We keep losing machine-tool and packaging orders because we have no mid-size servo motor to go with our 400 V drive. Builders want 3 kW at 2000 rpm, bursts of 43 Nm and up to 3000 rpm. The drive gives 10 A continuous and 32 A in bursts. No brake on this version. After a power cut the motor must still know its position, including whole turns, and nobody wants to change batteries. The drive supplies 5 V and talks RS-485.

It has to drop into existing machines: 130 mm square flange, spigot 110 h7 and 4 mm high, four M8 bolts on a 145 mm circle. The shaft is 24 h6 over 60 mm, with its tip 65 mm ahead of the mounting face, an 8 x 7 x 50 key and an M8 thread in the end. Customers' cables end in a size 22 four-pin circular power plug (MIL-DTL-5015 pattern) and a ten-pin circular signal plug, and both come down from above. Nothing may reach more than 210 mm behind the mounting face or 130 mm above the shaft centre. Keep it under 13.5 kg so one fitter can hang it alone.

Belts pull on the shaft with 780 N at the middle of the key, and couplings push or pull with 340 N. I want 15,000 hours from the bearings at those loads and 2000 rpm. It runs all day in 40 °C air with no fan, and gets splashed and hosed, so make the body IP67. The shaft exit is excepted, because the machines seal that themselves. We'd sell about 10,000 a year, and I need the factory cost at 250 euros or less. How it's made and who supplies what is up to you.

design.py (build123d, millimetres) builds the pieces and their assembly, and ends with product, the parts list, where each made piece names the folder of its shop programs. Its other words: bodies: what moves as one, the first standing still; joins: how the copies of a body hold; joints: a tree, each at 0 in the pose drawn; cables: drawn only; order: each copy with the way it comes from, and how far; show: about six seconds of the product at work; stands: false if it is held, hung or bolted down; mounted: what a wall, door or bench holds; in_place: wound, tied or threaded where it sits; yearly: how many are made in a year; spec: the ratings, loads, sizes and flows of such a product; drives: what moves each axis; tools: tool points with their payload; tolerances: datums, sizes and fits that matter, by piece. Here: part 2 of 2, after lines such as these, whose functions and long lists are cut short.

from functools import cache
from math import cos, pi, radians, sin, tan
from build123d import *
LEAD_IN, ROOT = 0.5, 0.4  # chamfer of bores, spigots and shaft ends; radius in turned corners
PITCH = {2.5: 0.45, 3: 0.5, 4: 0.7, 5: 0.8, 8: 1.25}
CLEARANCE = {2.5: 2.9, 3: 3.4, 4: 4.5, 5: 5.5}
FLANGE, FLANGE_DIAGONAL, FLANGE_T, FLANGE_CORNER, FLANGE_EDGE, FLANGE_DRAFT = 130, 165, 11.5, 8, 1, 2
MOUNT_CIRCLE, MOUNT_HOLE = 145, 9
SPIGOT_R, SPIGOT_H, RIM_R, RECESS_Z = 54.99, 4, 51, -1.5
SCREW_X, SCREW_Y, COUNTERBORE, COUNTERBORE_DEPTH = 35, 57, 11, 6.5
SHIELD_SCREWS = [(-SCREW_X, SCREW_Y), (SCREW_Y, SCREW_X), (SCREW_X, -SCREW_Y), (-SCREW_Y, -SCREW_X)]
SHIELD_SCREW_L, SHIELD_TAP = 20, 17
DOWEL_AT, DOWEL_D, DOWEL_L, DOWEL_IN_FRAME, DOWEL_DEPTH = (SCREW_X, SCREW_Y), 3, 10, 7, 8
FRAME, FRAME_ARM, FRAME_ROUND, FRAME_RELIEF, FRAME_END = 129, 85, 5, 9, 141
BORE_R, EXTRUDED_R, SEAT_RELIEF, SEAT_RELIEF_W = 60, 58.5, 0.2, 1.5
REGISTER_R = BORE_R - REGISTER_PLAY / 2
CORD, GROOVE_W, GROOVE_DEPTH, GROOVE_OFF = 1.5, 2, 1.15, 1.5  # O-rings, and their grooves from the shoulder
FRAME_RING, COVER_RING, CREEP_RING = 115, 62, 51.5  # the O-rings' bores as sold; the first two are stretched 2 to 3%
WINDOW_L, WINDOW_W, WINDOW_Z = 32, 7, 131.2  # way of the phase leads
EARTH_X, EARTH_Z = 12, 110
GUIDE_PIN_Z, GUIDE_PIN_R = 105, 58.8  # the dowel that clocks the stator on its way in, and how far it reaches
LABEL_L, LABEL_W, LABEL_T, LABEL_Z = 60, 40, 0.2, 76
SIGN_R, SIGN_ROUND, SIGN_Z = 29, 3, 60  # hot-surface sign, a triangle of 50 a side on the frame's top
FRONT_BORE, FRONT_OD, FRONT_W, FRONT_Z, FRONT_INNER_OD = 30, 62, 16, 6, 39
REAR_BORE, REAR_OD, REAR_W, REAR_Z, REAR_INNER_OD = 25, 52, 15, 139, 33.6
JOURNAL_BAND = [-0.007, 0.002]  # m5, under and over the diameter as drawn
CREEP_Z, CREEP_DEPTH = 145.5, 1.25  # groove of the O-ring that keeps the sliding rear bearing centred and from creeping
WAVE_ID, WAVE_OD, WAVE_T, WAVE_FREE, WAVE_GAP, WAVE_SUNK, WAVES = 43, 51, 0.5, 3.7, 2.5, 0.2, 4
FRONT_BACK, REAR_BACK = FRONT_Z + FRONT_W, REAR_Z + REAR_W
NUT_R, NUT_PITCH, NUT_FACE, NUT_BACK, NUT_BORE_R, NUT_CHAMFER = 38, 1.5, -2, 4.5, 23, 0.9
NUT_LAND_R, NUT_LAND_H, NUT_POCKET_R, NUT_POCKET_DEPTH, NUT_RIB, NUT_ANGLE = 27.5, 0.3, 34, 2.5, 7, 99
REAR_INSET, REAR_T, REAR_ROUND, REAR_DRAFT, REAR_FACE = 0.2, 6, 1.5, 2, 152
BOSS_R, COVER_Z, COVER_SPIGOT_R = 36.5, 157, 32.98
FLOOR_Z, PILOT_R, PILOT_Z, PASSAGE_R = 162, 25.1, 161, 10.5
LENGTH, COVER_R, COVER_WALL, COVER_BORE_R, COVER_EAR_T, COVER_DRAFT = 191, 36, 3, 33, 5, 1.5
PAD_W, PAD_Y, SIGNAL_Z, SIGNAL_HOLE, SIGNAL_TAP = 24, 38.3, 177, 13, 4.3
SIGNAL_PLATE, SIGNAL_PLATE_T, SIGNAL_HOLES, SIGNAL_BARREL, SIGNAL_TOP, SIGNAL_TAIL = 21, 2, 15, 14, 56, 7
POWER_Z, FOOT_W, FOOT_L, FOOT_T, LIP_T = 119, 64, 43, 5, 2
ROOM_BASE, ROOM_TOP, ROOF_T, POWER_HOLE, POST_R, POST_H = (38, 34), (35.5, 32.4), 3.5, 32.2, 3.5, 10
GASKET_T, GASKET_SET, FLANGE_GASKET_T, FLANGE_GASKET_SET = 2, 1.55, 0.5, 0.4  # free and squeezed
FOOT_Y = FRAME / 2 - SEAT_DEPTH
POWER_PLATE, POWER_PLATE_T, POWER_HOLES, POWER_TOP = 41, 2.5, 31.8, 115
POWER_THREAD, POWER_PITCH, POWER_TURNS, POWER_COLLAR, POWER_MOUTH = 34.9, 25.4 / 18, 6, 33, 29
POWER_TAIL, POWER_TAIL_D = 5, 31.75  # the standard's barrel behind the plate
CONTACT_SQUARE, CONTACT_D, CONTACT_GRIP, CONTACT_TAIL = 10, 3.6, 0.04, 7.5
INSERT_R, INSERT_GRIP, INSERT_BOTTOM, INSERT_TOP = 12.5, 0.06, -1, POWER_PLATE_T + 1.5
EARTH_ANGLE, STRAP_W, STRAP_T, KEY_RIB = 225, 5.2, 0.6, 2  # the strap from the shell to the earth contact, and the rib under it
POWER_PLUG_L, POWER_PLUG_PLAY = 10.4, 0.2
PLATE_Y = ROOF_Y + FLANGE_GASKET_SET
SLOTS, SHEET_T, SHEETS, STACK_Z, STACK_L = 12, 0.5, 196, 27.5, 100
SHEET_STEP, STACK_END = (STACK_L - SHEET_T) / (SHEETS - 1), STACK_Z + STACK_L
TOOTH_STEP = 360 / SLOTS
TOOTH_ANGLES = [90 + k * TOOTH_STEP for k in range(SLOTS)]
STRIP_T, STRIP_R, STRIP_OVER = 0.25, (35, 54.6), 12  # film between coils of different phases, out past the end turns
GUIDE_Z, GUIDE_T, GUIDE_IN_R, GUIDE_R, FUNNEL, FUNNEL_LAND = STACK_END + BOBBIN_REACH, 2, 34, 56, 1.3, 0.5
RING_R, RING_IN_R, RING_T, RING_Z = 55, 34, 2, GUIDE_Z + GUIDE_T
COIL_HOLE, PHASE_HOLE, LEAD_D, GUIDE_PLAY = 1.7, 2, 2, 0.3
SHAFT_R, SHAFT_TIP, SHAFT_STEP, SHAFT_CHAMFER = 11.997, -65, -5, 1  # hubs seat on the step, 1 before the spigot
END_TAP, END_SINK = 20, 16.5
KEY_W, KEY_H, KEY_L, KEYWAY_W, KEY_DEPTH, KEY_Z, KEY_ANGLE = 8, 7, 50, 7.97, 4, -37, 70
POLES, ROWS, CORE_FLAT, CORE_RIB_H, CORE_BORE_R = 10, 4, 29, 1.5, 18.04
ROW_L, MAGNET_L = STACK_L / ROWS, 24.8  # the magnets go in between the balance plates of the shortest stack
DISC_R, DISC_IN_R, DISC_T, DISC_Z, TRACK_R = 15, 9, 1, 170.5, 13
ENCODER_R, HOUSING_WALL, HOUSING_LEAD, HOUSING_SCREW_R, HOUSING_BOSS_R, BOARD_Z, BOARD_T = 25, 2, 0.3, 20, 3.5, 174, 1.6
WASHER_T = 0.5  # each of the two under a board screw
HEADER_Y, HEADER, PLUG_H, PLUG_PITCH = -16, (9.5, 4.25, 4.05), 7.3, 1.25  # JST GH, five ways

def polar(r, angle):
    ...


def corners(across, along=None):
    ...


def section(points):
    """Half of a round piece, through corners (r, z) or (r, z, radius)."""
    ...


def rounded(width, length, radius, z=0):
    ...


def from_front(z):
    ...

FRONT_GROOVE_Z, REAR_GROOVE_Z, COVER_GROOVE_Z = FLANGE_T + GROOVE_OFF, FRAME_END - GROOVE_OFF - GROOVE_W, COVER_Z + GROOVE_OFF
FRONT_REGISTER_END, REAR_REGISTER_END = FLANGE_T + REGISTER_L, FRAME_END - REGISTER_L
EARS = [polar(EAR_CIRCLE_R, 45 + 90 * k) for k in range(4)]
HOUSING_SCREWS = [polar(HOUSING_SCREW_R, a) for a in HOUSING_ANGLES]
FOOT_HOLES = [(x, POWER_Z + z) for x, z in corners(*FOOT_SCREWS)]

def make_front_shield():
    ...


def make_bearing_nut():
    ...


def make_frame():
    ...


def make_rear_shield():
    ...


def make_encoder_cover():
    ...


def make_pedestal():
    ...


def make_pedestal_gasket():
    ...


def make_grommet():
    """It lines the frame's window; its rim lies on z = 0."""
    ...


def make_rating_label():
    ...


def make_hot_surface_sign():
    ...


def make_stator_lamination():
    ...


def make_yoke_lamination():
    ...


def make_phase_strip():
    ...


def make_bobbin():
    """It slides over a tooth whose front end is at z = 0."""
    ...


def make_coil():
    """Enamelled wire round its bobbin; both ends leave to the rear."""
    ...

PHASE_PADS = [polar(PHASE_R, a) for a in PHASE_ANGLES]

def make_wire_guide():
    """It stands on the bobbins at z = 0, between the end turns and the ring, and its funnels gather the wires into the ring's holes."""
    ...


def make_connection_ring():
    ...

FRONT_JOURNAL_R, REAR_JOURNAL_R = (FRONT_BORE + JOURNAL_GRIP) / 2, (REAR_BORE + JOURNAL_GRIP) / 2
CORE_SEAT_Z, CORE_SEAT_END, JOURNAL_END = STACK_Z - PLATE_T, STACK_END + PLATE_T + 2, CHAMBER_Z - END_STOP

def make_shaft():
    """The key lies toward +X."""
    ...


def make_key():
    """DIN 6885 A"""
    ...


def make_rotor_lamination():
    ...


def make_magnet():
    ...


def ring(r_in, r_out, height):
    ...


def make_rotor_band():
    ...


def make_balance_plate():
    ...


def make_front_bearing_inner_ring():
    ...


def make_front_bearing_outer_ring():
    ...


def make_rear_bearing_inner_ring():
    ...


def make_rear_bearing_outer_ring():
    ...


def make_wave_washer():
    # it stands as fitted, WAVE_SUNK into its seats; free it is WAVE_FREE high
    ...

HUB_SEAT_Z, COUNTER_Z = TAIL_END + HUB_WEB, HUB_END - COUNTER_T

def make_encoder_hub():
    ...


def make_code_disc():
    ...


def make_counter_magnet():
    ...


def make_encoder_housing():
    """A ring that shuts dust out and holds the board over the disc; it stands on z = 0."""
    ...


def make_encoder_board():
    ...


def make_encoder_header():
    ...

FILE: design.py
def make_encoder_plug():
    """It stands on the header's floor; its latch keys it."""
    width, depth, high = HEADER
    with BuildPart() as plug:
        with BuildSketch():
            Rectangle(width - 1.97, depth - 1.17)
            with Locations((0, depth / 2 - 0.5)):
                Rectangle(1.9, 1)
        extrude(amount=PLUG_H - 1)
        with Locations((0, 0, high - 1)):
            Box(width - 0.6, depth, PLUG_H - high, align=(Align.CENTER, Align.CENTER, Align.MIN))
    return plug.part


# ---------------------------------------------------------------- receptacles

def ridges(r, z, pitch, count):
    # corners of a thread of crest radius r from z upward, as rings without a lead
    root = r - 0.54 * pitch
    return [p for k in range(count) for p in ((root, z + (k + 0.12) * pitch), (r, z + (k + 0.44) * pitch), (r, z + (k + 0.56) * pitch), (root, z + (k + 0.88) * pitch))]


CONTACTS, POWER_PLUG_TOP = corners(CONTACT_SQUARE), INSERT_BOTTOM - STRAP_T


def make_power_receptacle():
    """The shell; its plate lies on z = 0."""
    top, collar = POWER_TOP - PLATE_Y, POWER_COLLAR / 2
    start = INSERT_TOP
    end = start + POWER_TURNS * POWER_PITCH
    with BuildPart() as shell:
        extrude(rounded(POWER_PLATE, POWER_PLATE, 2.5), amount=POWER_PLATE_T)
        chamfer(shell.faces().sort_by(Axis.Z)[-1].edges(), 0.3)
        revolve(section([(0, -POWER_TAIL), (POWER_TAIL_D / 2, -POWER_TAIL), (POWER_TAIL_D / 2, 0), (collar + 0.2, 0), (collar + 0.2, start),
                         *ridges(POWER_THREAD / 2, start, POWER_PITCH, POWER_TURNS), (collar, end), (collar, top - 0.8), (collar - 0.8, top),
                         (POWER_MOUTH / 2 + 0.4, top), (POWER_MOUTH / 2, top - 0.4), (POWER_MOUTH / 2, start), (0, start)]))
        # three bayonet ramps in the collar
        with BuildPart(mode=Mode.SUBTRACT):
            for k in range(3):
                rise, ramp = top - end - 4, []
                for step in range(7):
                    angle = 120 * k + 130 - 12 * step
                    with BuildSketch(Plane((*polar(collar, angle), top + 1.2 - (rise + 3) * step / 6), (*polar(1, angle), 0), (*polar(1, angle - 90), 0)), mode=Mode.PRIVATE) as gate:
                        Rectangle(1.6, 2.2)
                    ramp.append(gate.sketch)
                loft(ramp)
        with Locations((0, POWER_MOUTH / 2, start)):
            Box(2.2, 2.6, top - start - 2, align=(Align.CENTER, Align.CENTER, Align.MIN))  # key
        with Locations(*corners(POWER_HOLES)):
            Hole(3.2 / 2)
        Hole(INSERT_R)
        with BuildSketch(from_front(INSERT_BOTTOM)):
            with PolarLocations(INSERT_R, 1, EARTH_ANGLE):
                Rectangle(2 * (INSERT_R - Vector(CONTACTS[0]).length) + STRAP_W, STRAP_W)
            Circle(INSERT_R + 1, mode=Mode.INTERSECT)
            with Locations(*CONTACTS):
                Circle((CONTACT_D - CONTACT_GRIP) / 2, mode=Mode.SUBTRACT)
        extrude(amount=-STRAP_T)
        with BuildSketch(from_front(INSERT_BOTTOM)):
            with PolarLocations(INSERT_R, 1, EARTH_ANGLE):
                Rectangle(2 * KEY_RIB, KEY_RIB)
        extrude(amount=-POWER_TAIL - INSERT_BOTTOM)
    return shell.part


def make_power_insert():
    with BuildPart() as insert:
        r = INSERT_R + INSERT_GRIP / 2
        revolve(section([(0, INSERT_BOTTOM), (r - LEAD_IN, INSERT_BOTTOM), (r, INSERT_BOTTOM + LEAD_IN), (r, INSERT_TOP), (INSERT_R + 0.5, INSERT_TOP),
                         (INSERT_R + 0.5, INSERT_TOP + 1), (0, INSERT_TOP + 1)]))
        with Locations(*CONTACTS):
            Hole((CONTACT_D - CONTACT_GRIP) / 2)
    return insert.part


def make_power_contact():
    r, tip = CONTACT_D / 2, POWER_TOP - PLATE_Y - 4
    with BuildPart() as contact:
        revolve(section([(0, -CONTACT_TAIL), (r, -CONTACT_TAIL, LEAD_IN), (r, tip, r - 0.3), (0, tip)]))
    return contact.part


def make_power_plug():
    """It ends the four leads and covers the contacts' tails; its face lies on z = 0."""
    r = INSERT_R - POWER_PLUG_PLAY
    with BuildPart() as plug:
        revolve(section([(0, 0), (r - LEAD_IN, 0), (r, -LEAD_IN), (r, -POWER_PLUG_L, 1), (0, -POWER_PLUG_L)]))
        # its crimped sockets are these holes
        with Locations(*CONTACTS):
            Hole((CONTACT_D - CONTACT_GRIP) / 2, CONTACT_TAIL + POWER_PLUG_TOP + 0.6)
        with PolarLocations(INSERT_R, 1, EARTH_ANGLE):
            Box(2 * (KEY_RIB + POWER_PLUG_PLAY), KEY_RIB + 2 * POWER_PLUG_PLAY, 2 * POWER_PLUG_L, mode=Mode.SUBTRACT)
    return plug.part


SIGNAL_PINS = [polar(3.6, 45 * k + 22.5) for k in range(8)] + [(-1.2, 0), (1.2, 0)]


def make_encoder_receptacle():
    """Ten ways, one-touch lock; the plate lies on z = 0."""
    top, r, bottom = SIGNAL_TOP - PAD_Y - FLANGE_GASKET_SET, SIGNAL_BARREL / 2, SIGNAL_PLATE_T + 5
    with BuildPart() as shell:
        extrude(rounded(SIGNAL_PLATE, SIGNAL_PLATE, 2), amount=SIGNAL_PLATE_T)
        revolve(section([(0, -SIGNAL_TAIL), (SIGNAL_HOLE / 2 - 0.3, -SIGNAL_TAIL), (SIGNAL_HOLE / 2 - 0.3, 0), (r + 0.8, 0), (r + 0.8, bottom - 1), (r, bottom), (r, top - 7),
                         (r - 0.6, top - 7), (r - 0.6, top - 5), (r, top - 5), (r, top - 0.6), (r - 0.6, top), (r - 1.5, top), (r - 1.5, bottom), (0, bottom)]))
        with Locations(*[(*p, bottom) for p in SIGNAL_PINS]):
            Cylinder(0.35, 6, align=(Align.CENTER, Align.CENTER, Align.MIN))
        with Locations((0, r - 1.5, bottom)):
            Box(1.4, 1.4, top - bottom - 1, align=(Align.CENTER, Align.CENTER, Align.MIN))
        with Locations(*corners(SIGNAL_HOLES)):
            Hole(CLEARANCE[2.5] / 2)
    return shell.part


def flange_gasket(side, bore, holes, d):
    with BuildPart() as gasket:
        with BuildSketch():
            RectangleRounded(side, side, 2.5)
            Circle(bore / 2, mode=Mode.SUBTRACT)
            with Locations(*corners(holes)):
                Circle(d / 2, mode=Mode.SUBTRACT)
        extrude(amount=FLANGE_GASKET_T)
    return gasket.part


def make_power_gasket():
    return flange_gasket(POWER_PLATE - 0.4, POWER_HOLE, POWER_HOLES, CLEARANCE[3])


def make_encoder_gasket():
    return flange_gasket(SIGNAL_PLATE - 0.4, SIGNAL_HOLE, SIGNAL_HOLES, CLEARANCE[2.5])


LUG_T, LUG_END, LUG_RISE = 0.8, 9, 2


def make_earth_lug():
    """A ring terminal whose barrel points along -X."""
    with BuildPart() as lug:
        with BuildSketch():
            Circle(4)
            Rectangle(LUG_END, 3.4, align=(Align.MAX, Align.CENTER))
            Circle(4.3 / 2, mode=Mode.SUBTRACT)
        extrude(amount=LUG_T)
        with BuildSketch(Plane.YZ.offset(-LUG_END)):
            with Locations((0, LUG_RISE)):
                Circle(LUG_RISE - 0.2)
                Circle(0.9, mode=Mode.SUBTRACT)
        extrude(amount=4)
    return lug.part


# ---------------------------------------------------------------- standard parts

def make_cap_screw(d, length):
    """ISO 4762"""
    head, key = {3: (5.5, 2.5), 4: (7, 3), 5: (8.5, 4)}[d]
    with BuildPart() as screw:
        revolve(section([(0, -length), (0.38 * d, -length), (d / 2, 0.12 * d - length), (d / 2, 0), (head / 2, 0), (head / 2, 0.9 * d), (0.45 * head, d), (0, d)]))
        with BuildSketch(from_front(d)):
            RegularPolygon(key / 2, 6, major_radius=False)
        extrude(amount=-0.55 * d, mode=Mode.SUBTRACT)
    return screw.part


def make_button_screw(d, length):
    """ISO 7380"""
    head, high, key = {2.5: (4.7, 1.3, 1.5), 3: (5.7, 1.65, 2)}[d]
    with BuildPart() as screw:
        with BuildSketch(Plane.XZ):
            with BuildLine():
                Polyline((0.2 * head, high), (0, high), (0, -length), (0.38 * d, -length), (d / 2, 0.12 * d - length), (d / 2, 0), (head / 2, 0), (head / 2, 0.15 * high))
                RadiusArc((0.2 * head, high), (head / 2, 0.15 * high), 0.55 * head)
            make_face()
        revolve()
        with BuildSketch(from_front(high)):
            RegularPolygon(key / 2, 6, major_radius=False)
        extrude(amount=-0.65 * high, mode=Mode.SUBTRACT)
    return screw.part


def make_dowel():
    """ISO 2338"""
    with BuildPart() as dowel:
        Cylinder(DOWEL_D / 2, DOWEL_L, align=(Align.CENTER, Align.CENTER, Align.MIN))
        chamfer(dowel.edges().filter_by(GeomType.CIRCLE), 0.3)
    return dowel.part


def make_o_ring(bore):
    """As fitted."""
    with BuildPart() as seal:
        Torus((bore + CORD) / 2, CORD / 2)
    return seal.part


# ---------------------------------------------------------------- assembly

AXIS_Z = FLANGE / 2
MOTOR = Plane((0, 0, AXIS_Z), (-1, 0, 0), (0, 1, 0)).location
ROTOR = MOTOR * Rot(0, 0, KEY_ANGLE)
FLIP = Rot(180, 0, 0)


def at(z, x=0, y=0):
    return MOTOR * Pos(x, y, z)


def on_top(y, z, x=0):
    """Upright on the motor's top, with Y toward the shaft's tip."""
    return at(z, x, y) * Rot(-90, 0, 0)


if __name__ == "__main__":
    star_sheet, yoke_sheet, rotor_sheet, bobbin, coil = make_stator_lamination(), make_yoke_lamination(), make_rotor_lamination(), make_bobbin(), make_coil()
    magnet, plate, dowel, frame_ring, contact = make_magnet(), make_balance_plate(), make_dowel(), make_o_ring(2 * (REGISTER_R - GROOVE_DEPTH)), make_power_contact()
    shield_screw, foot_screw, cover_screw, board_screw = make_cap_screw(5, SHIELD_SCREW_L), make_cap_screw(4, 12), make_cap_screw(3, 10), make_cap_screw(3, 20)
    power_screw, signal_screw = make_button_screw(3, 8), make_button_screw(2.5, 6)
    strip, washer = make_phase_strip(), ring(3.2 / 2, 7 / 2, WASHER_T)
    teeth = [MOTOR * Rot(0, 0, a) for a in TOOTH_ANGLES]
    layers = [Pos(0, 0, STACK_Z + k * SHEET_STEP) for k in range(SHEETS)]
    signal_y = PAD_Y + FLANGE_GASKET_SET
    assembly = Compound(children=[
        MOTOR * make_frame(),  # Frame-1
        MOTOR * make_front_shield(),  # Front shield-1
        MOTOR * Rot(0, 0, NUT_ANGLE) * make_bearing_nut(),  # Bearing nut-1
        MOTOR * make_rear_shield(),  # Rear shield-1
        MOTOR * make_encoder_cover(),  # Encoder cover-1
        on_top(FOOT_Y, POWER_Z) * make_pedestal(),  # Pedestal-1
        on_top(FOOT_Y - (GASKET_T - GASKET_SET) / 2, POWER_Z) * make_pedestal_gasket(),  # Pedestal gasket-1
        on_top(FOOT_Y, WINDOW_Z) * make_grommet(),  # Grommet-1
        at(LABEL_Z, -FRAME / 2) * Rot(0, -90, 0) * make_rating_label(),  # Rating label-1
        on_top(FRAME / 2, SIGN_Z) * make_hot_surface_sign(),  # Hot-surface sign-1
        *[teeth[0] * layer * star_sheet for layer in layers],  # Stator lamination
        *[teeth[0] * layer * yoke_sheet for layer in layers],  # Yoke lamination
        on_top(GUIDE_PIN_R, GUIDE_PIN_Z) * dowel,  # Guide pin-1
        *[tooth * Pos(0, 0, STACK_Z) * bobbin for tooth in teeth],  # Bobbin
        *[tooth * Pos(0, 0, STACK_Z) * coil for tooth in teeth],  # Coil
        *[tooth * Rot(0, 0, TOOTH_STEP / 2) * Pos(sum(STRIP_R) / 2, STRIP_T / 2, STACK_Z + STACK_L / 2) * Rot(90, 0, 0) * strip for tooth in teeth[1::2]],  # Phase strip
        at(GUIDE_Z) * make_wire_guide(),  # Wire guide-1
        at(RING_Z) * make_connection_ring(),  # Connection ring-1
        ROTOR * make_shaft(),  # Shaft-1
        ROTOR * Pos(SHAFT_R - KEY_DEPTH, 0, KEY_Z) * Rot(0, 90, 0) * make_key(),  # Key-1
        *[ROTOR * Pos(0, 0, z) * plate for z in (CORE_SEAT_Z, STACK_END)],  # Balance plate
        *[ROTOR * layer * rotor_sheet for layer in layers],  # Rotor lamination
        *[ROTOR * Rot(0, 0, k * 360 / POLES) * Pos(0, 0, STACK_Z + (row + 0.5) * ROW_L - MAGNET_L / 2) * magnet for row in range(ROWS) for k in range(POLES)],  # Magnet
        at(STACK_Z) * make_rotor_band(),  # Rotor band-1
        at(FRONT_Z) * make_front_bearing_inner_ring(),  # Front bearing inner ring-1
        at(FRONT_Z) * make_front_bearing_outer_ring(),  # Front bearing outer ring-1
        at(REAR_Z) * make_rear_bearing_inner_ring(),  # Rear bearing inner ring-1
        at(REAR_Z) * make_rear_bearing_outer_ring(),  # Rear bearing outer ring-1
        at(REAR_BACK - WAVE_SUNK / 2) * make_wave_washer(),  # Wave washer-1
        at(CREEP_Z + GROOVE_W / 2) * make_o_ring(CREEP_RING),  # Bearing O-ring-1
        MOTOR * make_encoder_hub(),  # Encoder hub-1
        at(DISC_Z) * make_code_disc(),  # Code disc-1
        at(COUNTER_Z) * make_counter_magnet(),  # Counter magnet-1
        at(HUB_SEAT_Z) * make_cap_screw(4, 10),  # Hub screw-1
        at(PILOT_Z) * make_encoder_housing(),  # Encoder housing-1
        at(BOARD_Z) * make_encoder_board(),  # Encoder board-1
        at(BOARD_Z + BOARD_T, 0, HEADER_Y) * make_encoder_header(),  # Encoder header-1
        at(BOARD_Z + BOARD_T + 1, 0, HEADER_Y) * make_encoder_plug(),  # Encoder plug-1
        *[at(BOARD_Z + BOARD_T, *p) * washer for p in HOUSING_SCREWS],  # Board washer
        *[at(BOARD_Z + BOARD_T + WASHER_T, *p) * washer for p in HOUSING_SCREWS],  # Board spring washer
        *[at(BOARD_Z + BOARD_T + 2 * WASHER_T, *p) * board_screw for p in HOUSING_SCREWS],  # Board screw
        on_top(PLATE_Y, POWER_Z) * make_power_receptacle(),  # Power receptacle-1
        on_top(PLATE_Y, POWER_Z) * make_power_insert(),  # Power insert-1
        *[on_top(PLATE_Y, POWER_Z + z, x) * contact for x, z in CONTACTS],  # Power contact
        on_top(PLATE_Y + POWER_PLUG_TOP, POWER_Z) * make_power_plug(),  # Power plug-1
        on_top(PLATE_Y - (FLANGE_GASKET_T + FLANGE_GASKET_SET) / 2, POWER_Z) * make_power_gasket(),  # Power gasket-1
        *[on_top(PLATE_Y + POWER_PLATE_T, POWER_Z + z, x) * power_screw for x, z in corners(POWER_HOLES)],  # Power receptacle screw
        on_top(signal_y, SIGNAL_Z) * make_encoder_receptacle(),  # Encoder receptacle-1
        on_top(signal_y - (FLANGE_GASKET_T + FLANGE_GASKET_SET) / 2, SIGNAL_Z) * make_encoder_gasket(),  # Encoder gasket-1
        *[on_top(signal_y + SIGNAL_PLATE_T, SIGNAL_Z + z, x) * signal_screw for x, z in corners(SIGNAL_HOLES)],  # Encoder receptacle screw
        on_top(FOOT_Y, EARTH_Z, EARTH_X) * make_earth_lug(),  # Earth lug-1
        on_top(FOOT_Y + LUG_T, EARTH_Z, EARTH_X) * ring(4.3 / 2, 9 / 2, 0.5),  # Earth washer-1
        on_top(FOOT_Y + LUG_T + 0.5, EARTH_Z, EARTH_X) * make_cap_screw(4, 6),  # Earth screw-1
        *[at(COUNTERBORE_DEPTH, *p) * FLIP * shield_screw for p in SHIELD_SCREWS],  # Shield screw
        *[at(FRAME_END + REAR_T, *p) * shield_screw for p in SHIELD_SCREWS],  # Shield screw
        *[on_top(FOOT_Y + FOOT_T, z, x) * foot_screw for x, z in FOOT_HOLES],  # Pedestal screw
        *[at(COVER_Z + COVER_EAR_T, *p) * cover_screw for p in EARS],  # Cover screw
        *[at(z, *DOWEL_AT) * dowel for z in (FLANGE_T + DOWEL_IN_FRAME - DOWEL_L, FRAME_END - DOWEL_IN_FRAME)],  # Dowel
        *[at(z + GROOVE_W / 2) * frame_ring for z in (FRONT_GROOVE_Z, REAR_GROOVE_Z)],  # Frame O-ring
        at(COVER_GROOVE_Z + GROOVE_W / 2) * make_o_ring(2 * (COVER_SPIGOT_R - GROOVE_DEPTH)),  # Cover O-ring-1
    ])


# ---------------------------------------------------------------- product

def made(name, material, finish, **more):
    return {name: {"folder": name.lower().replace(" ", "_"), "material": material, "finish": finish, **more}}


def bought(name, sold_as, **more):
    return {name: {"bought": sold_as, **more}}


def copies(name, count, first=1):
    return [f"{name}-{k}" for k in range(first, first + count)]


def spot(x, y, z):
    """A point of the motor's frame in the product's."""
    return [-x, z, AXIS_Z + y]


def way(x, y, z):
    return [-x, z, y]


def put(names, side, travel):
    return {"put": [names] if isinstance(names, str) else names, "from": side, "travel": travel}


def fit(r, z, size):
    """The band of a piece's round face."""
    return {"at": [0, r, z], "size": size}


def lead(d, colour, *points):
    return {"d": d, "finish": f"{colour} plastic", "through": [["stator", spot(*p), way(*heading)] for p, heading in points]}


FRONT, REAR, UP, BELOW = [0, -1, 0], [0, 1, 0], [0, 0, 1], [0, 0, -1]
BLACK, RECEPTACLE = "black paint", "circular power receptacle, shell 22, 4 ways, earth contact bonded to the shell, 500 V 46 A, IP67"
STAR_SHEETS, YOKE_SHEETS, ROTOR_SHEETS = [copies(f"{name} lamination", SHEETS) for name in ("Stator", "Yoke", "Rotor")]
MAGNETS, COILS, BOBBINS, STRIPS = copies("Magnet", POLES * ROWS), copies("Coil", SLOTS), copies("Bobbin", SLOTS), copies("Phase strip", SLOTS // 2)
FRONT_BEARING, REAR_BEARING = [[f"{end} bearing {side} ring-1" for side in ("inner", "outer")] for end in ("Front", "Rear")]
NUT_THREAD = {"d": 2 * NUT_R, "pitch": NUT_PITCH, "from": [0, 0, RECESS_Z], "to": [0, 0, NUT_BACK]}
PLUG_Y, PIN, SIGNAL_CUP_Y = PLATE_Y + POWER_PLUG_TOP - POWER_PLUG_L, CONTACT_SQUARE / 2, PAD_Y + FLANGE_GASKET_SET - SIGNAL_TAIL
FRONT_LAND_Z, REAR_LAND_Z = FRONT_REGISTER_END - GROOVE_OFF, REAR_REGISTER_END + GROOVE_OFF  # where the registers bear
DOWN, BACK = (0, -1, 0), (0, 0, 1)
HIGH = LENGTH - COVER_WALL - 1.2

# The leads lie in loops, so that the power plug lifts out of the pedestal and the cover comes off with them joined
U_WAY = [(7.2, 75, 112.9), (13.1, 71, 113.8), (17.1, 69.6, 118.6), (17.1, 69.4, 126.4), (14.3, 66, 131.5), (12.6, 59.5, 132.8), (15.2, 54, 131.7),
         (24, 49.5, 129.1), (33.9, 46.5, 129.1), (38, 40.7, 133)]
V_WAY = [(-6, 74.1, 111.9), (-9.8, 69.6, 112), (-14.5, 68.1, 115.1), (-17.5, 69.4, 121.3), (-16.5, 68.8, 127.5), (-14, 64.9, 131.5), (-12.6, 57, 133.2),
         (-13.1, 52.3, 136.5)]
W_WAY = [(6.2, 70.2, 116.1), (-2.7, 70.3, 103.6), (-15.1, 70.9, 109.7), (-10.4, 69.4, 124.8), (-9.8, 64.1, 130.1), (-13.4, 55.4, 130.7), (-22.9, 49.3, 130.7),
         (-46.4, 34.4, 129.4), (-54.2, 21.3, 129.8)]
EARTH_WAY = [(-7.1, 75.9, 124.4), (-14.3, 69.5, 124.1), (-17.5, 65.9, 118.1), (-14.2, 65.4, 110.7), (-6.5, 65.5, 108.4)]
SIGNAL_WAY = [(0, HEADER_Y + 4.5, HIGH, 90), (0, -6, HIGH, 90), (-9, 3, HIGH, 180), (-18, -7, HIGH, 270), (0, -25, HIGH, 0), (25, 0, HIGH, 90),
              (12, 14, HIGH - 1, 175), (0, 26, SIGNAL_Z + 4.5, 95)]  # x, y, z and heading of the middle lead


def power_lead(colour, socket, between, end, heading):
    """From a socket of the plug to the connection ring or the earth lug."""
    points = [(socket[0], PLUG_Y, POWER_Z + socket[1]), *between, end]
    headings = [DOWN, *[tuple((Vector(b) - Vector(a)).normalized()) for a, b in zip(points, points[2:])], heading]
    return lead(LEAD_D, colour, *zip(points, headings))


def encoder_lead(colour, k):
    """From a way of the plug, once round the cover, to the receptacle."""
    side = (k - 2) * PLUG_PITCH
    loop = [(Vector(x, y, z) + polar(side, angle - 90), (*polar(1, angle), 0)) for x, y, z, angle in SIGNAL_WAY]
    return lead(0.9, colour, ((side, HEADER_Y, BOARD_Z + BOARD_T + PLUG_H), BACK), *loop, ((1.3 * side, SIGNAL_CUP_Y, SIGNAL_Z + 3.5), (0, 1, 0)))


product = {
    "name": "AC servo motor, 3 kW, 2000 rpm, 400 V, 130 mm flange",
    "yearly": 10000,
    "pieces": {
        **made("Frame", "aluminium 6063-T6", BLACK),
        **made("Front shield", "aluminium A356", "aluminium", inside=BLACK, threads=[{"male": False, **NUT_THREAD}]),
        **made("Bearing nut", "aluminium A380", "aluminium", threads=[{"male": True, **NUT_THREAD}]),
        **made("Rear shield", "aluminium A380", BLACK),
        **made("Encoder cover", "aluminium A380", BLACK),
        **made("Pedestal", "aluminium A380", BLACK),
        **made("Pedestal gasket", "rubber NBR", "black rubber"),
        **made("Grommet", "silicone", "black rubber"),
        **made("Rating label", "PET", "light grey plastic"),
        **made("Stator lamination", "electrical steel M400-50A", "steel"),
        **made("Yoke lamination", "electrical steel M400-50A", "steel"),
        **made("Bobbin", "PPS-GF40", "white plastic"),
        **made("Phase strip", "PET", "white plastic", flexible=True),  # faced with fleece, for class F
        **made("Coil", "copper", "copper"),  # enamelled for class F and inverters; the varnish of the dip is no piece
        **made("Wire guide", "PPS-GF40", "white plastic"),
        **made("Connection ring", "FR4", "green plastic"),
        **made("Shaft", "steel C45", "steel", threads=[{"male": False, "d": 8, "pitch": PITCH[8], "from": [0, 0, SHAFT_TIP], "to": [0, 0, SHAFT_TIP + END_TAP]}]),
        **made("Balance plate", "stainless steel 304", "stainless steel"),
        **made("Rotor lamination", "electrical steel M400-50A", "steel"),
        **made("Encoder hub", "aluminium 6061-T6", "aluminium"),
        **made("Encoder housing", "PPS-GF40", "black plastic"),
        **made("Encoder board", "FR4", "green plastic"),
        **bought("Key", "parallel key DIN 6885 A 8 x 7 x 50", material="steel C45", finish="steel", grams=21),
        **bought("Magnet", f"NdFeB loaf magnet N45SH 17.5 x 4 x {MAGNET_L}, ground to +-0.05", finish="nickel", grams=11.8),
        # glass in cured resin
        **bought("Rotor band", "resin-impregnated glass banding tape 0.3", material="fabric", finish="#d8c48a plastic", grams=11),
        **bought("Front bearing inner ring", "ball bearing 6206 ZZ C3 30 x 62 x 16", finish="steel", grams=60),
        **bought("Front bearing outer ring", "ball bearing 6206 ZZ C3 30 x 62 x 16", finish="steel", grams=140),
        **bought("Rear bearing inner ring", "ball bearing 6205 ZZ C3 25 x 52 x 15", finish="steel", grams=40),
        **bought("Rear bearing outer ring", "ball bearing 6205 ZZ C3 25 x 52 x 15", finish="steel", grams=88),
        **bought("Wave washer", f"wave spring washer 43 x 51 x 0.5, free height {WAVE_FREE}, 150 N at {WAVE_GAP}", material="spring steel", finish="blackened steel", grams=2.4, flexible=True),
        **bought("Code disc", "reflective glass code disc 30 x 18 x 1", material="glass", finish="chrome", grams=1.1),
        **bought("Counter magnet", "NdFeB ring magnet N38SH 14 x 8 x 2.5, magnetised across", finish="nickel", grams=1.9),
        **bought("Encoder header", "JST GH header BM05B-GHS-TBT, 5 ways", material="PA6", finish="white plastic", grams=0.2),
        **bought("Encoder plug", "JST GH plug GHR-05V-S, 5 ways", material="PBT-GF30", finish="white plastic", grams=0.2),
        # shell and insert are one bought unit
        **bought("Power receptacle", RECEPTACLE, material="aluminium A380", finish=BLACK, grams=34),
        **bought("Power insert", RECEPTACLE, material="PBT-GF30", finish="black plastic", grams=7),
        **bought("Power contact", "pin contact size 8, 46 A, with pin tail", material="brass C360", finish="silver", grams=2.2),
        **bought("Power plug", "keyed rear plug for shell 22, 4 crimp sockets, 500 V 30 A", material="PBT-GF30", finish="black plastic", grams=9),
        **bought("Power gasket", "flange gasket for shell 22, 0.5 thick", material="rubber NBR", finish="black rubber", grams=0.6),
        **bought("Encoder receptacle", "circular signal receptacle, 10 ways, 3 A, IP67", material="PBT-GF30", finish="black plastic", grams=7),
        **bought("Encoder gasket", "flange gasket 21 x 21, 0.5 thick", material="rubber NBR", finish="black rubber", grams=0.2),
        **bought("Hot-surface sign", "self-adhesive warning sign ISO 7010 W017, hot surface, 50 a side, for 120 C", material="PET", finish="#f2c200 plastic", grams=0.3),
        **bought("Earth lug", "ring terminal M4, 1.5 mm2", material="copper", finish="tin", grams=0.7),
        **bought("Earth washer", "DIN137 M4"),
        **bought("Earth screw", "ISO4762 M4x6"),
        # shield, pedestal, cover and receptacle screws come with a locking patch, which their names leave out
        **bought("Shield screw", f"ISO4762 M5x{SHIELD_SCREW_L}", finish="blackened steel"),
        **bought("Pedestal screw", "ISO4762 M4x12", finish="blackened steel"),
        **bought("Cover screw", "ISO4762 M3x10", finish="blackened steel"),
        **bought("Board screw", "ISO4762 M3x20"),
        **bought("Board washer", "ISO7089 M3"),
        **bought("Board spring washer", "DIN137 M3"),
        **bought("Hub screw", "ISO4762 M4x10", material="stainless steel 304", finish="stainless steel"),  # steel would short the counter's magnet
        **bought("Power receptacle screw", "ISO7380 M3x8", finish="blackened steel"),
        **bought("Encoder receptacle screw", "ISO7380 M2.5x6", finish="blackened steel"),

        **bought("Dowel", f"ISO2338 {DOWEL_D}x{DOWEL_L}"),
        **bought("Guide pin", f"ISO2338 {DOWEL_D}x{DOWEL_L}"),
        **bought("Bearing O-ring", f"ORING {CREEP_RING}x{CORD}", material="rubber FKM"),
        **bought("Frame O-ring", f"ORING {FRAME_RING}x{CORD}", material="rubber NBR"),
        **bought("Cover O-ring", f"ORING {COVER_RING}x{CORD}", material="rubber NBR"),
    },
    "bodies": {
        "stator": ["Frame-1"],
        "rotor": ["Shaft-1", "Key-1", *copies("Balance plate", 2), *ROTOR_SHEETS, *MAGNETS, "Rotor band-1", FRONT_BEARING[0], REAR_BEARING[0],
                  "Encoder hub-1", "Code disc-1", "Counter magnet-1", "Hub screw-1"],
    },
    "joints": [{"name": "shaft", "type": "hinge", "on": "stator", "moves": "rotor", "at": spot(0, 0, FRONT_Z + FRONT_W / 2), "axis": FRONT}],
    # with warm magnets the winding gives 14.9 N m at 8.6 A and 45 at 28 A, and asks 330 V at 3000 rpm
    "drives": [{"joint": "shaft", "by": ["Coil-1", "Magnet-1"], "rated": 14.3, "peak": 43, "speed": 3000 * 6, "brake": False}],
    "tools": [{"on": "Shaft-1", "at": spot(0, 0, KEY_Z), "payload_kg": 80}],
    "stands": False,
    "mounted": ["Front shield-1"],
    "spec": {
        "size": [FLANGE, LENGTH - SHAFT_TIP, AXIS_Z + POWER_TOP], "grams": 12000, "volts": 400, "watts": 3000, "ip": 67,
        "mates": [["Front shield-1", f"PCD {MOUNT_CIRCLE}"], ["Shaft-1", "M8"]],
        "loads": [{"on": "Shaft-1", "newtons": 780, "way": [0, 0, -1], "at": spot(0, 0, KEY_Z)},
                  {"on": "Shaft-1", "newtons": 340, "way": REAR, "at": spot(0, 0, SHAFT_TIP)},
                  {"joint": "shaft", "newton_metres": 43}],
    },
    "tolerances": {
        # the registers centre the rotor in the stator, and set the shaft square to the mounting face
        "Frame": {"features": [fit(BORE_R, FRONT_LAND_Z, "H7"), fit(BORE_R, REAR_LAND_Z, "H7")]},
        "Front shield": {"features": [fit(REGISTER_R, FRONT_LAND_Z, "h6")]},
        "Rear shield": {"features": [fit(REGISTER_R, REAR_LAND_Z, "h6")]},
        "Shaft": {"features": [fit(FRONT_JOURNAL_R, FRONT_Z + FRONT_W / 2, JOURNAL_BAND), fit(REAR_JOURNAL_R, REAR_Z + REAR_W / 2, JOURNAL_BAND)]},
    },
    "show": [{"move": {"shaft": 90}, "seconds": 0.7}, {"move": {"shaft": 180}, "seconds": 0.7}, {"move": {"shaft": -180}, "seconds": 1.3},
             {"move": {"shaft": 1440}, "seconds": 3.3}],
    "joins": [
        # the stacks are bonded by the strip's varnish; the wound stator is dipped and baked
        *[[a, b, "glue"] for stack in (STAR_SHEETS, YOKE_SHEETS, ROTOR_SHEETS) for a, b in zip(stack, stack[1:])],
        *[[star, yoke, "press"] for star, yoke in zip(STAR_SHEETS, YOKE_SHEETS)],
        # A bonded shrink fit, with retaining compound for 175 C over the whole seat. The shrink centres the stator; above 78 C
        # the bond keeps the frame on it, with 1.3 MPa of pull at 110 C and 0.02 MPa of shear at peak torque.
        *[[sheet, "Frame-1", kind] for sheet in YOKE_SHEETS[round(SEAT_RELIEF_W / SHEET_STEP):] for kind in ("press", "glue")],
        *[[bobbin, STAR_SHEETS[SHEETS // 2], "glue"] for bobbin in BOBBINS],
        *[[strip, bobbin, "glue"] for strip, bobbin in zip(STRIPS, BOBBINS[1::2])],
        *[[coil, bobbin, "linked"] for coil, bobbin in zip(COILS, BOBBINS)],
        *[[coil, "Connection ring-1", "solder"] for coil in COILS],
        *[[sheet, "Shaft-1", "glue"] for sheet in ROTOR_SHEETS],
        *[[magnet, ROTOR_SHEETS[(2 * (k // POLES) + 1) * SHEETS // (2 * ROWS)], "glue"] for k, magnet in enumerate(MAGNETS)],
        *[["Rotor band-1", magnet, "glue"] for magnet in MAGNETS[::POLES]],
        *[[piece, "Shaft-1", "press"] for piece in (*copies("Balance plate", 2), FRONT_BEARING[0], REAR_BEARING[0], "Key-1")],
        ["Balance plate-1", ROTOR_SHEETS[0], "glue"], ["Balance plate-2", ROTOR_SHEETS[-1], "glue"],
        *[[piece, "Frame-1", "press"] for piece in (*copies("Dowel", 2), "Guide pin-1", "Grommet-1")],
        *[[contact, piece, "press"] for contact in copies("Power contact", 4) for piece in ("Power insert-1", "Power plug-1")],
        ["Hub screw-1", "Shaft-1", "glue"], ["Bearing nut-1", "Front shield-1", "glue"],  # thread locker
        ["Code disc-1", "Encoder hub-1", "glue"], ["Counter magnet-1", "Encoder hub-1", "glue"],
        ["Encoder header-1", "Encoder board-1", "solder"],
        ["Encoder plug-1", "Encoder header-1", "press"],  # it latches
        ["Rating label-1", "Frame-1", "glue"], ["Hot-surface sign-1", "Frame-1", "glue"],
    ],
    # Supply, all from the drive in its cabinet, which also holds the fuses, the overload protection and the stop circuit:
    #   3 x 400 V, 8.6 A rated, 28 A peak: power contacts U, V, W, plug, leads of 1.5 mm2 in ETFE, connection ring, twelve coils in star
    #   protective earth: the fourth contact, strapped to the shell, then plug, a lead of 1.5 mm2, and the lug on the frame's bare seat
    #   5 V, 0.2 A, with 0 V, RS-485 A and B and the screen: encoder receptacle, five leads, plug, encoder board
    "cables": [
        power_lead("red", (PIN, -PIN), U_WAY, (*PHASE_PADS[0], RING_Z), BACK),
        power_lead("white", (-PIN, -PIN), V_WAY, (*PHASE_PADS[1], RING_Z), BACK),
        power_lead("blue", (PIN, PIN), W_WAY, (*PHASE_PADS[2], RING_Z), BACK),
        power_lead("#5aa02c", (-PIN, PIN), EARTH_WAY, (EARTH_X - LUG_END, FOOT_Y + LUG_RISE, EARTH_Z), (1, 0, 0)),
        *[encoder_lead(colour, k) for k, colour in enumerate(("red", "black", "blue", "white", "green"))],
    ],
    "order": [
        put("Frame-1", UP, 10), put("Guide pin-1", UP, 15),
        *[{"group": f"pole {k}", "steps": [put(bobbin, UP, 10), {"put": [coil], "in_place": "wound"}]} for k, (bobbin, coil) in enumerate(zip(BOBBINS, COILS), 1)],
        {"group": "yoke", "steps": [put(sheet, REAR, 5) for sheet in YOKE_SHEETS]},
        {"group": "stator", "steps": [
            *[put(sheet, REAR, 5) for sheet in STAR_SHEETS],
            *[put(f"@pole {k}", way(*polar(1, angle), 0), 25) for k, angle in enumerate(TOOTH_ANGLES, 1)],
            put("@yoke", FRONT, 120), put(STRIPS, REAR, 135)]},
        put("@stator", REAR, 135), put("Grommet-1", UP, 15),
        # the plug's leads go down the grommet and out at the open rear; ring and guide take them there, and all is soldered from behind
        {"group": "ring", "steps": [put("Wire guide-1", UP, 10), put("Connection ring-1", REAR, 10)]},
        put("@ring", REAR, 15),
        put("Dowel-1", FRONT, 15), put("Dowel-2", REAR, 15),
        {"group": "rotor", "steps": [
            put("Shaft-1", UP, 10), put("Balance plate-1", REAR, 145),
            *[put(sheet, REAR, 145) for sheet in ROTOR_SHEETS],
            *[put(magnet, way(*polar(1, KEY_ANGLE + k * 360 / POLES), 0), 10) for k, magnet in enumerate(MAGNETS)],
            put("Balance plate-2", REAR, 45),
            {"put": ["Rotor band-1"], "in_place": "wound"},
            put(REAR_BEARING, REAR, 35)]},
        {"group": "front", "steps": [
            put("Front shield-1", UP, 10), put(FRONT_BEARING, FRONT, 35), put("Bearing nut-1", FRONT, 15),
            put("Frame O-ring-1", REAR, 15), put("@rotor", REAR, 95)]},
        put("@front", FRONT, 170),
        put(copies("Shield screw", 4), FRONT, 30),
        {"group": "rear", "steps": [put("Rear shield-1", UP, 10), put("Wave washer-1", FRONT, 25), put("Bearing O-ring-1", FRONT, 15),
                                    put("Frame O-ring-2", FRONT, 10)]},
        put("@rear", REAR, 40),
        put(copies("Shield screw", 4, 5), REAR, 30),
        put("Earth lug-1", UP, 10), put("Earth washer-1", UP, 10), put("Earth screw-1", UP, 15),
        put("Pedestal gasket-1", UP, 15), put("Pedestal-1", UP, 20), put(copies("Pedestal screw", 4), UP, 45),
        {"group": "power", "steps": [put(["Power receptacle-1", "Power insert-1"], UP, 10), put(copies("Power contact", 4), BELOW, 30),
                                     put("Power plug-1", BELOW, 15)]},
        put("Power gasket-1", UP, 10), put("@power", UP, 20), put(copies("Power receptacle screw", 4), UP, 35),
        {"group": "hub", "steps": [put("Encoder hub-1", UP, 10), put("Code disc-1", REAR, 10), put("Counter magnet-1", REAR, 10)]},
        put("@hub", REAR, 15), put("Hub screw-1", REAR, 20),
        put("Encoder housing-1", REAR, 20),
        {"group": "board", "steps": [put("Encoder board-1", UP, 10), put("Encoder header-1", REAR, 10)]},
        put("@board", REAR, 10), put(copies("Board washer", 3), REAR, 10), put(copies("Board spring washer", 3), REAR, 10),
        put(copies("Board screw", 3), REAR, 30), put("Encoder plug-1", REAR, 10),
        put("Cover O-ring-1", REAR, 30),
        {"group": "cover", "steps": [put("Encoder cover-1", UP, 10), put("Encoder gasket-1", UP, 10), put("Encoder receptacle-1", UP, 15),
                                     put(copies("Encoder receptacle screw", 4), UP, 30)]},
        put("@cover", REAR, 35), put(copies("Cover screw", 4), REAR, 45),
        put("Key-1", way(*polar(1, KEY_ANGLE), 0), 10), put("Rating label-1", [1, 0, 0], 10), put("Hot-surface sign-1", UP, 10),
    ],
}
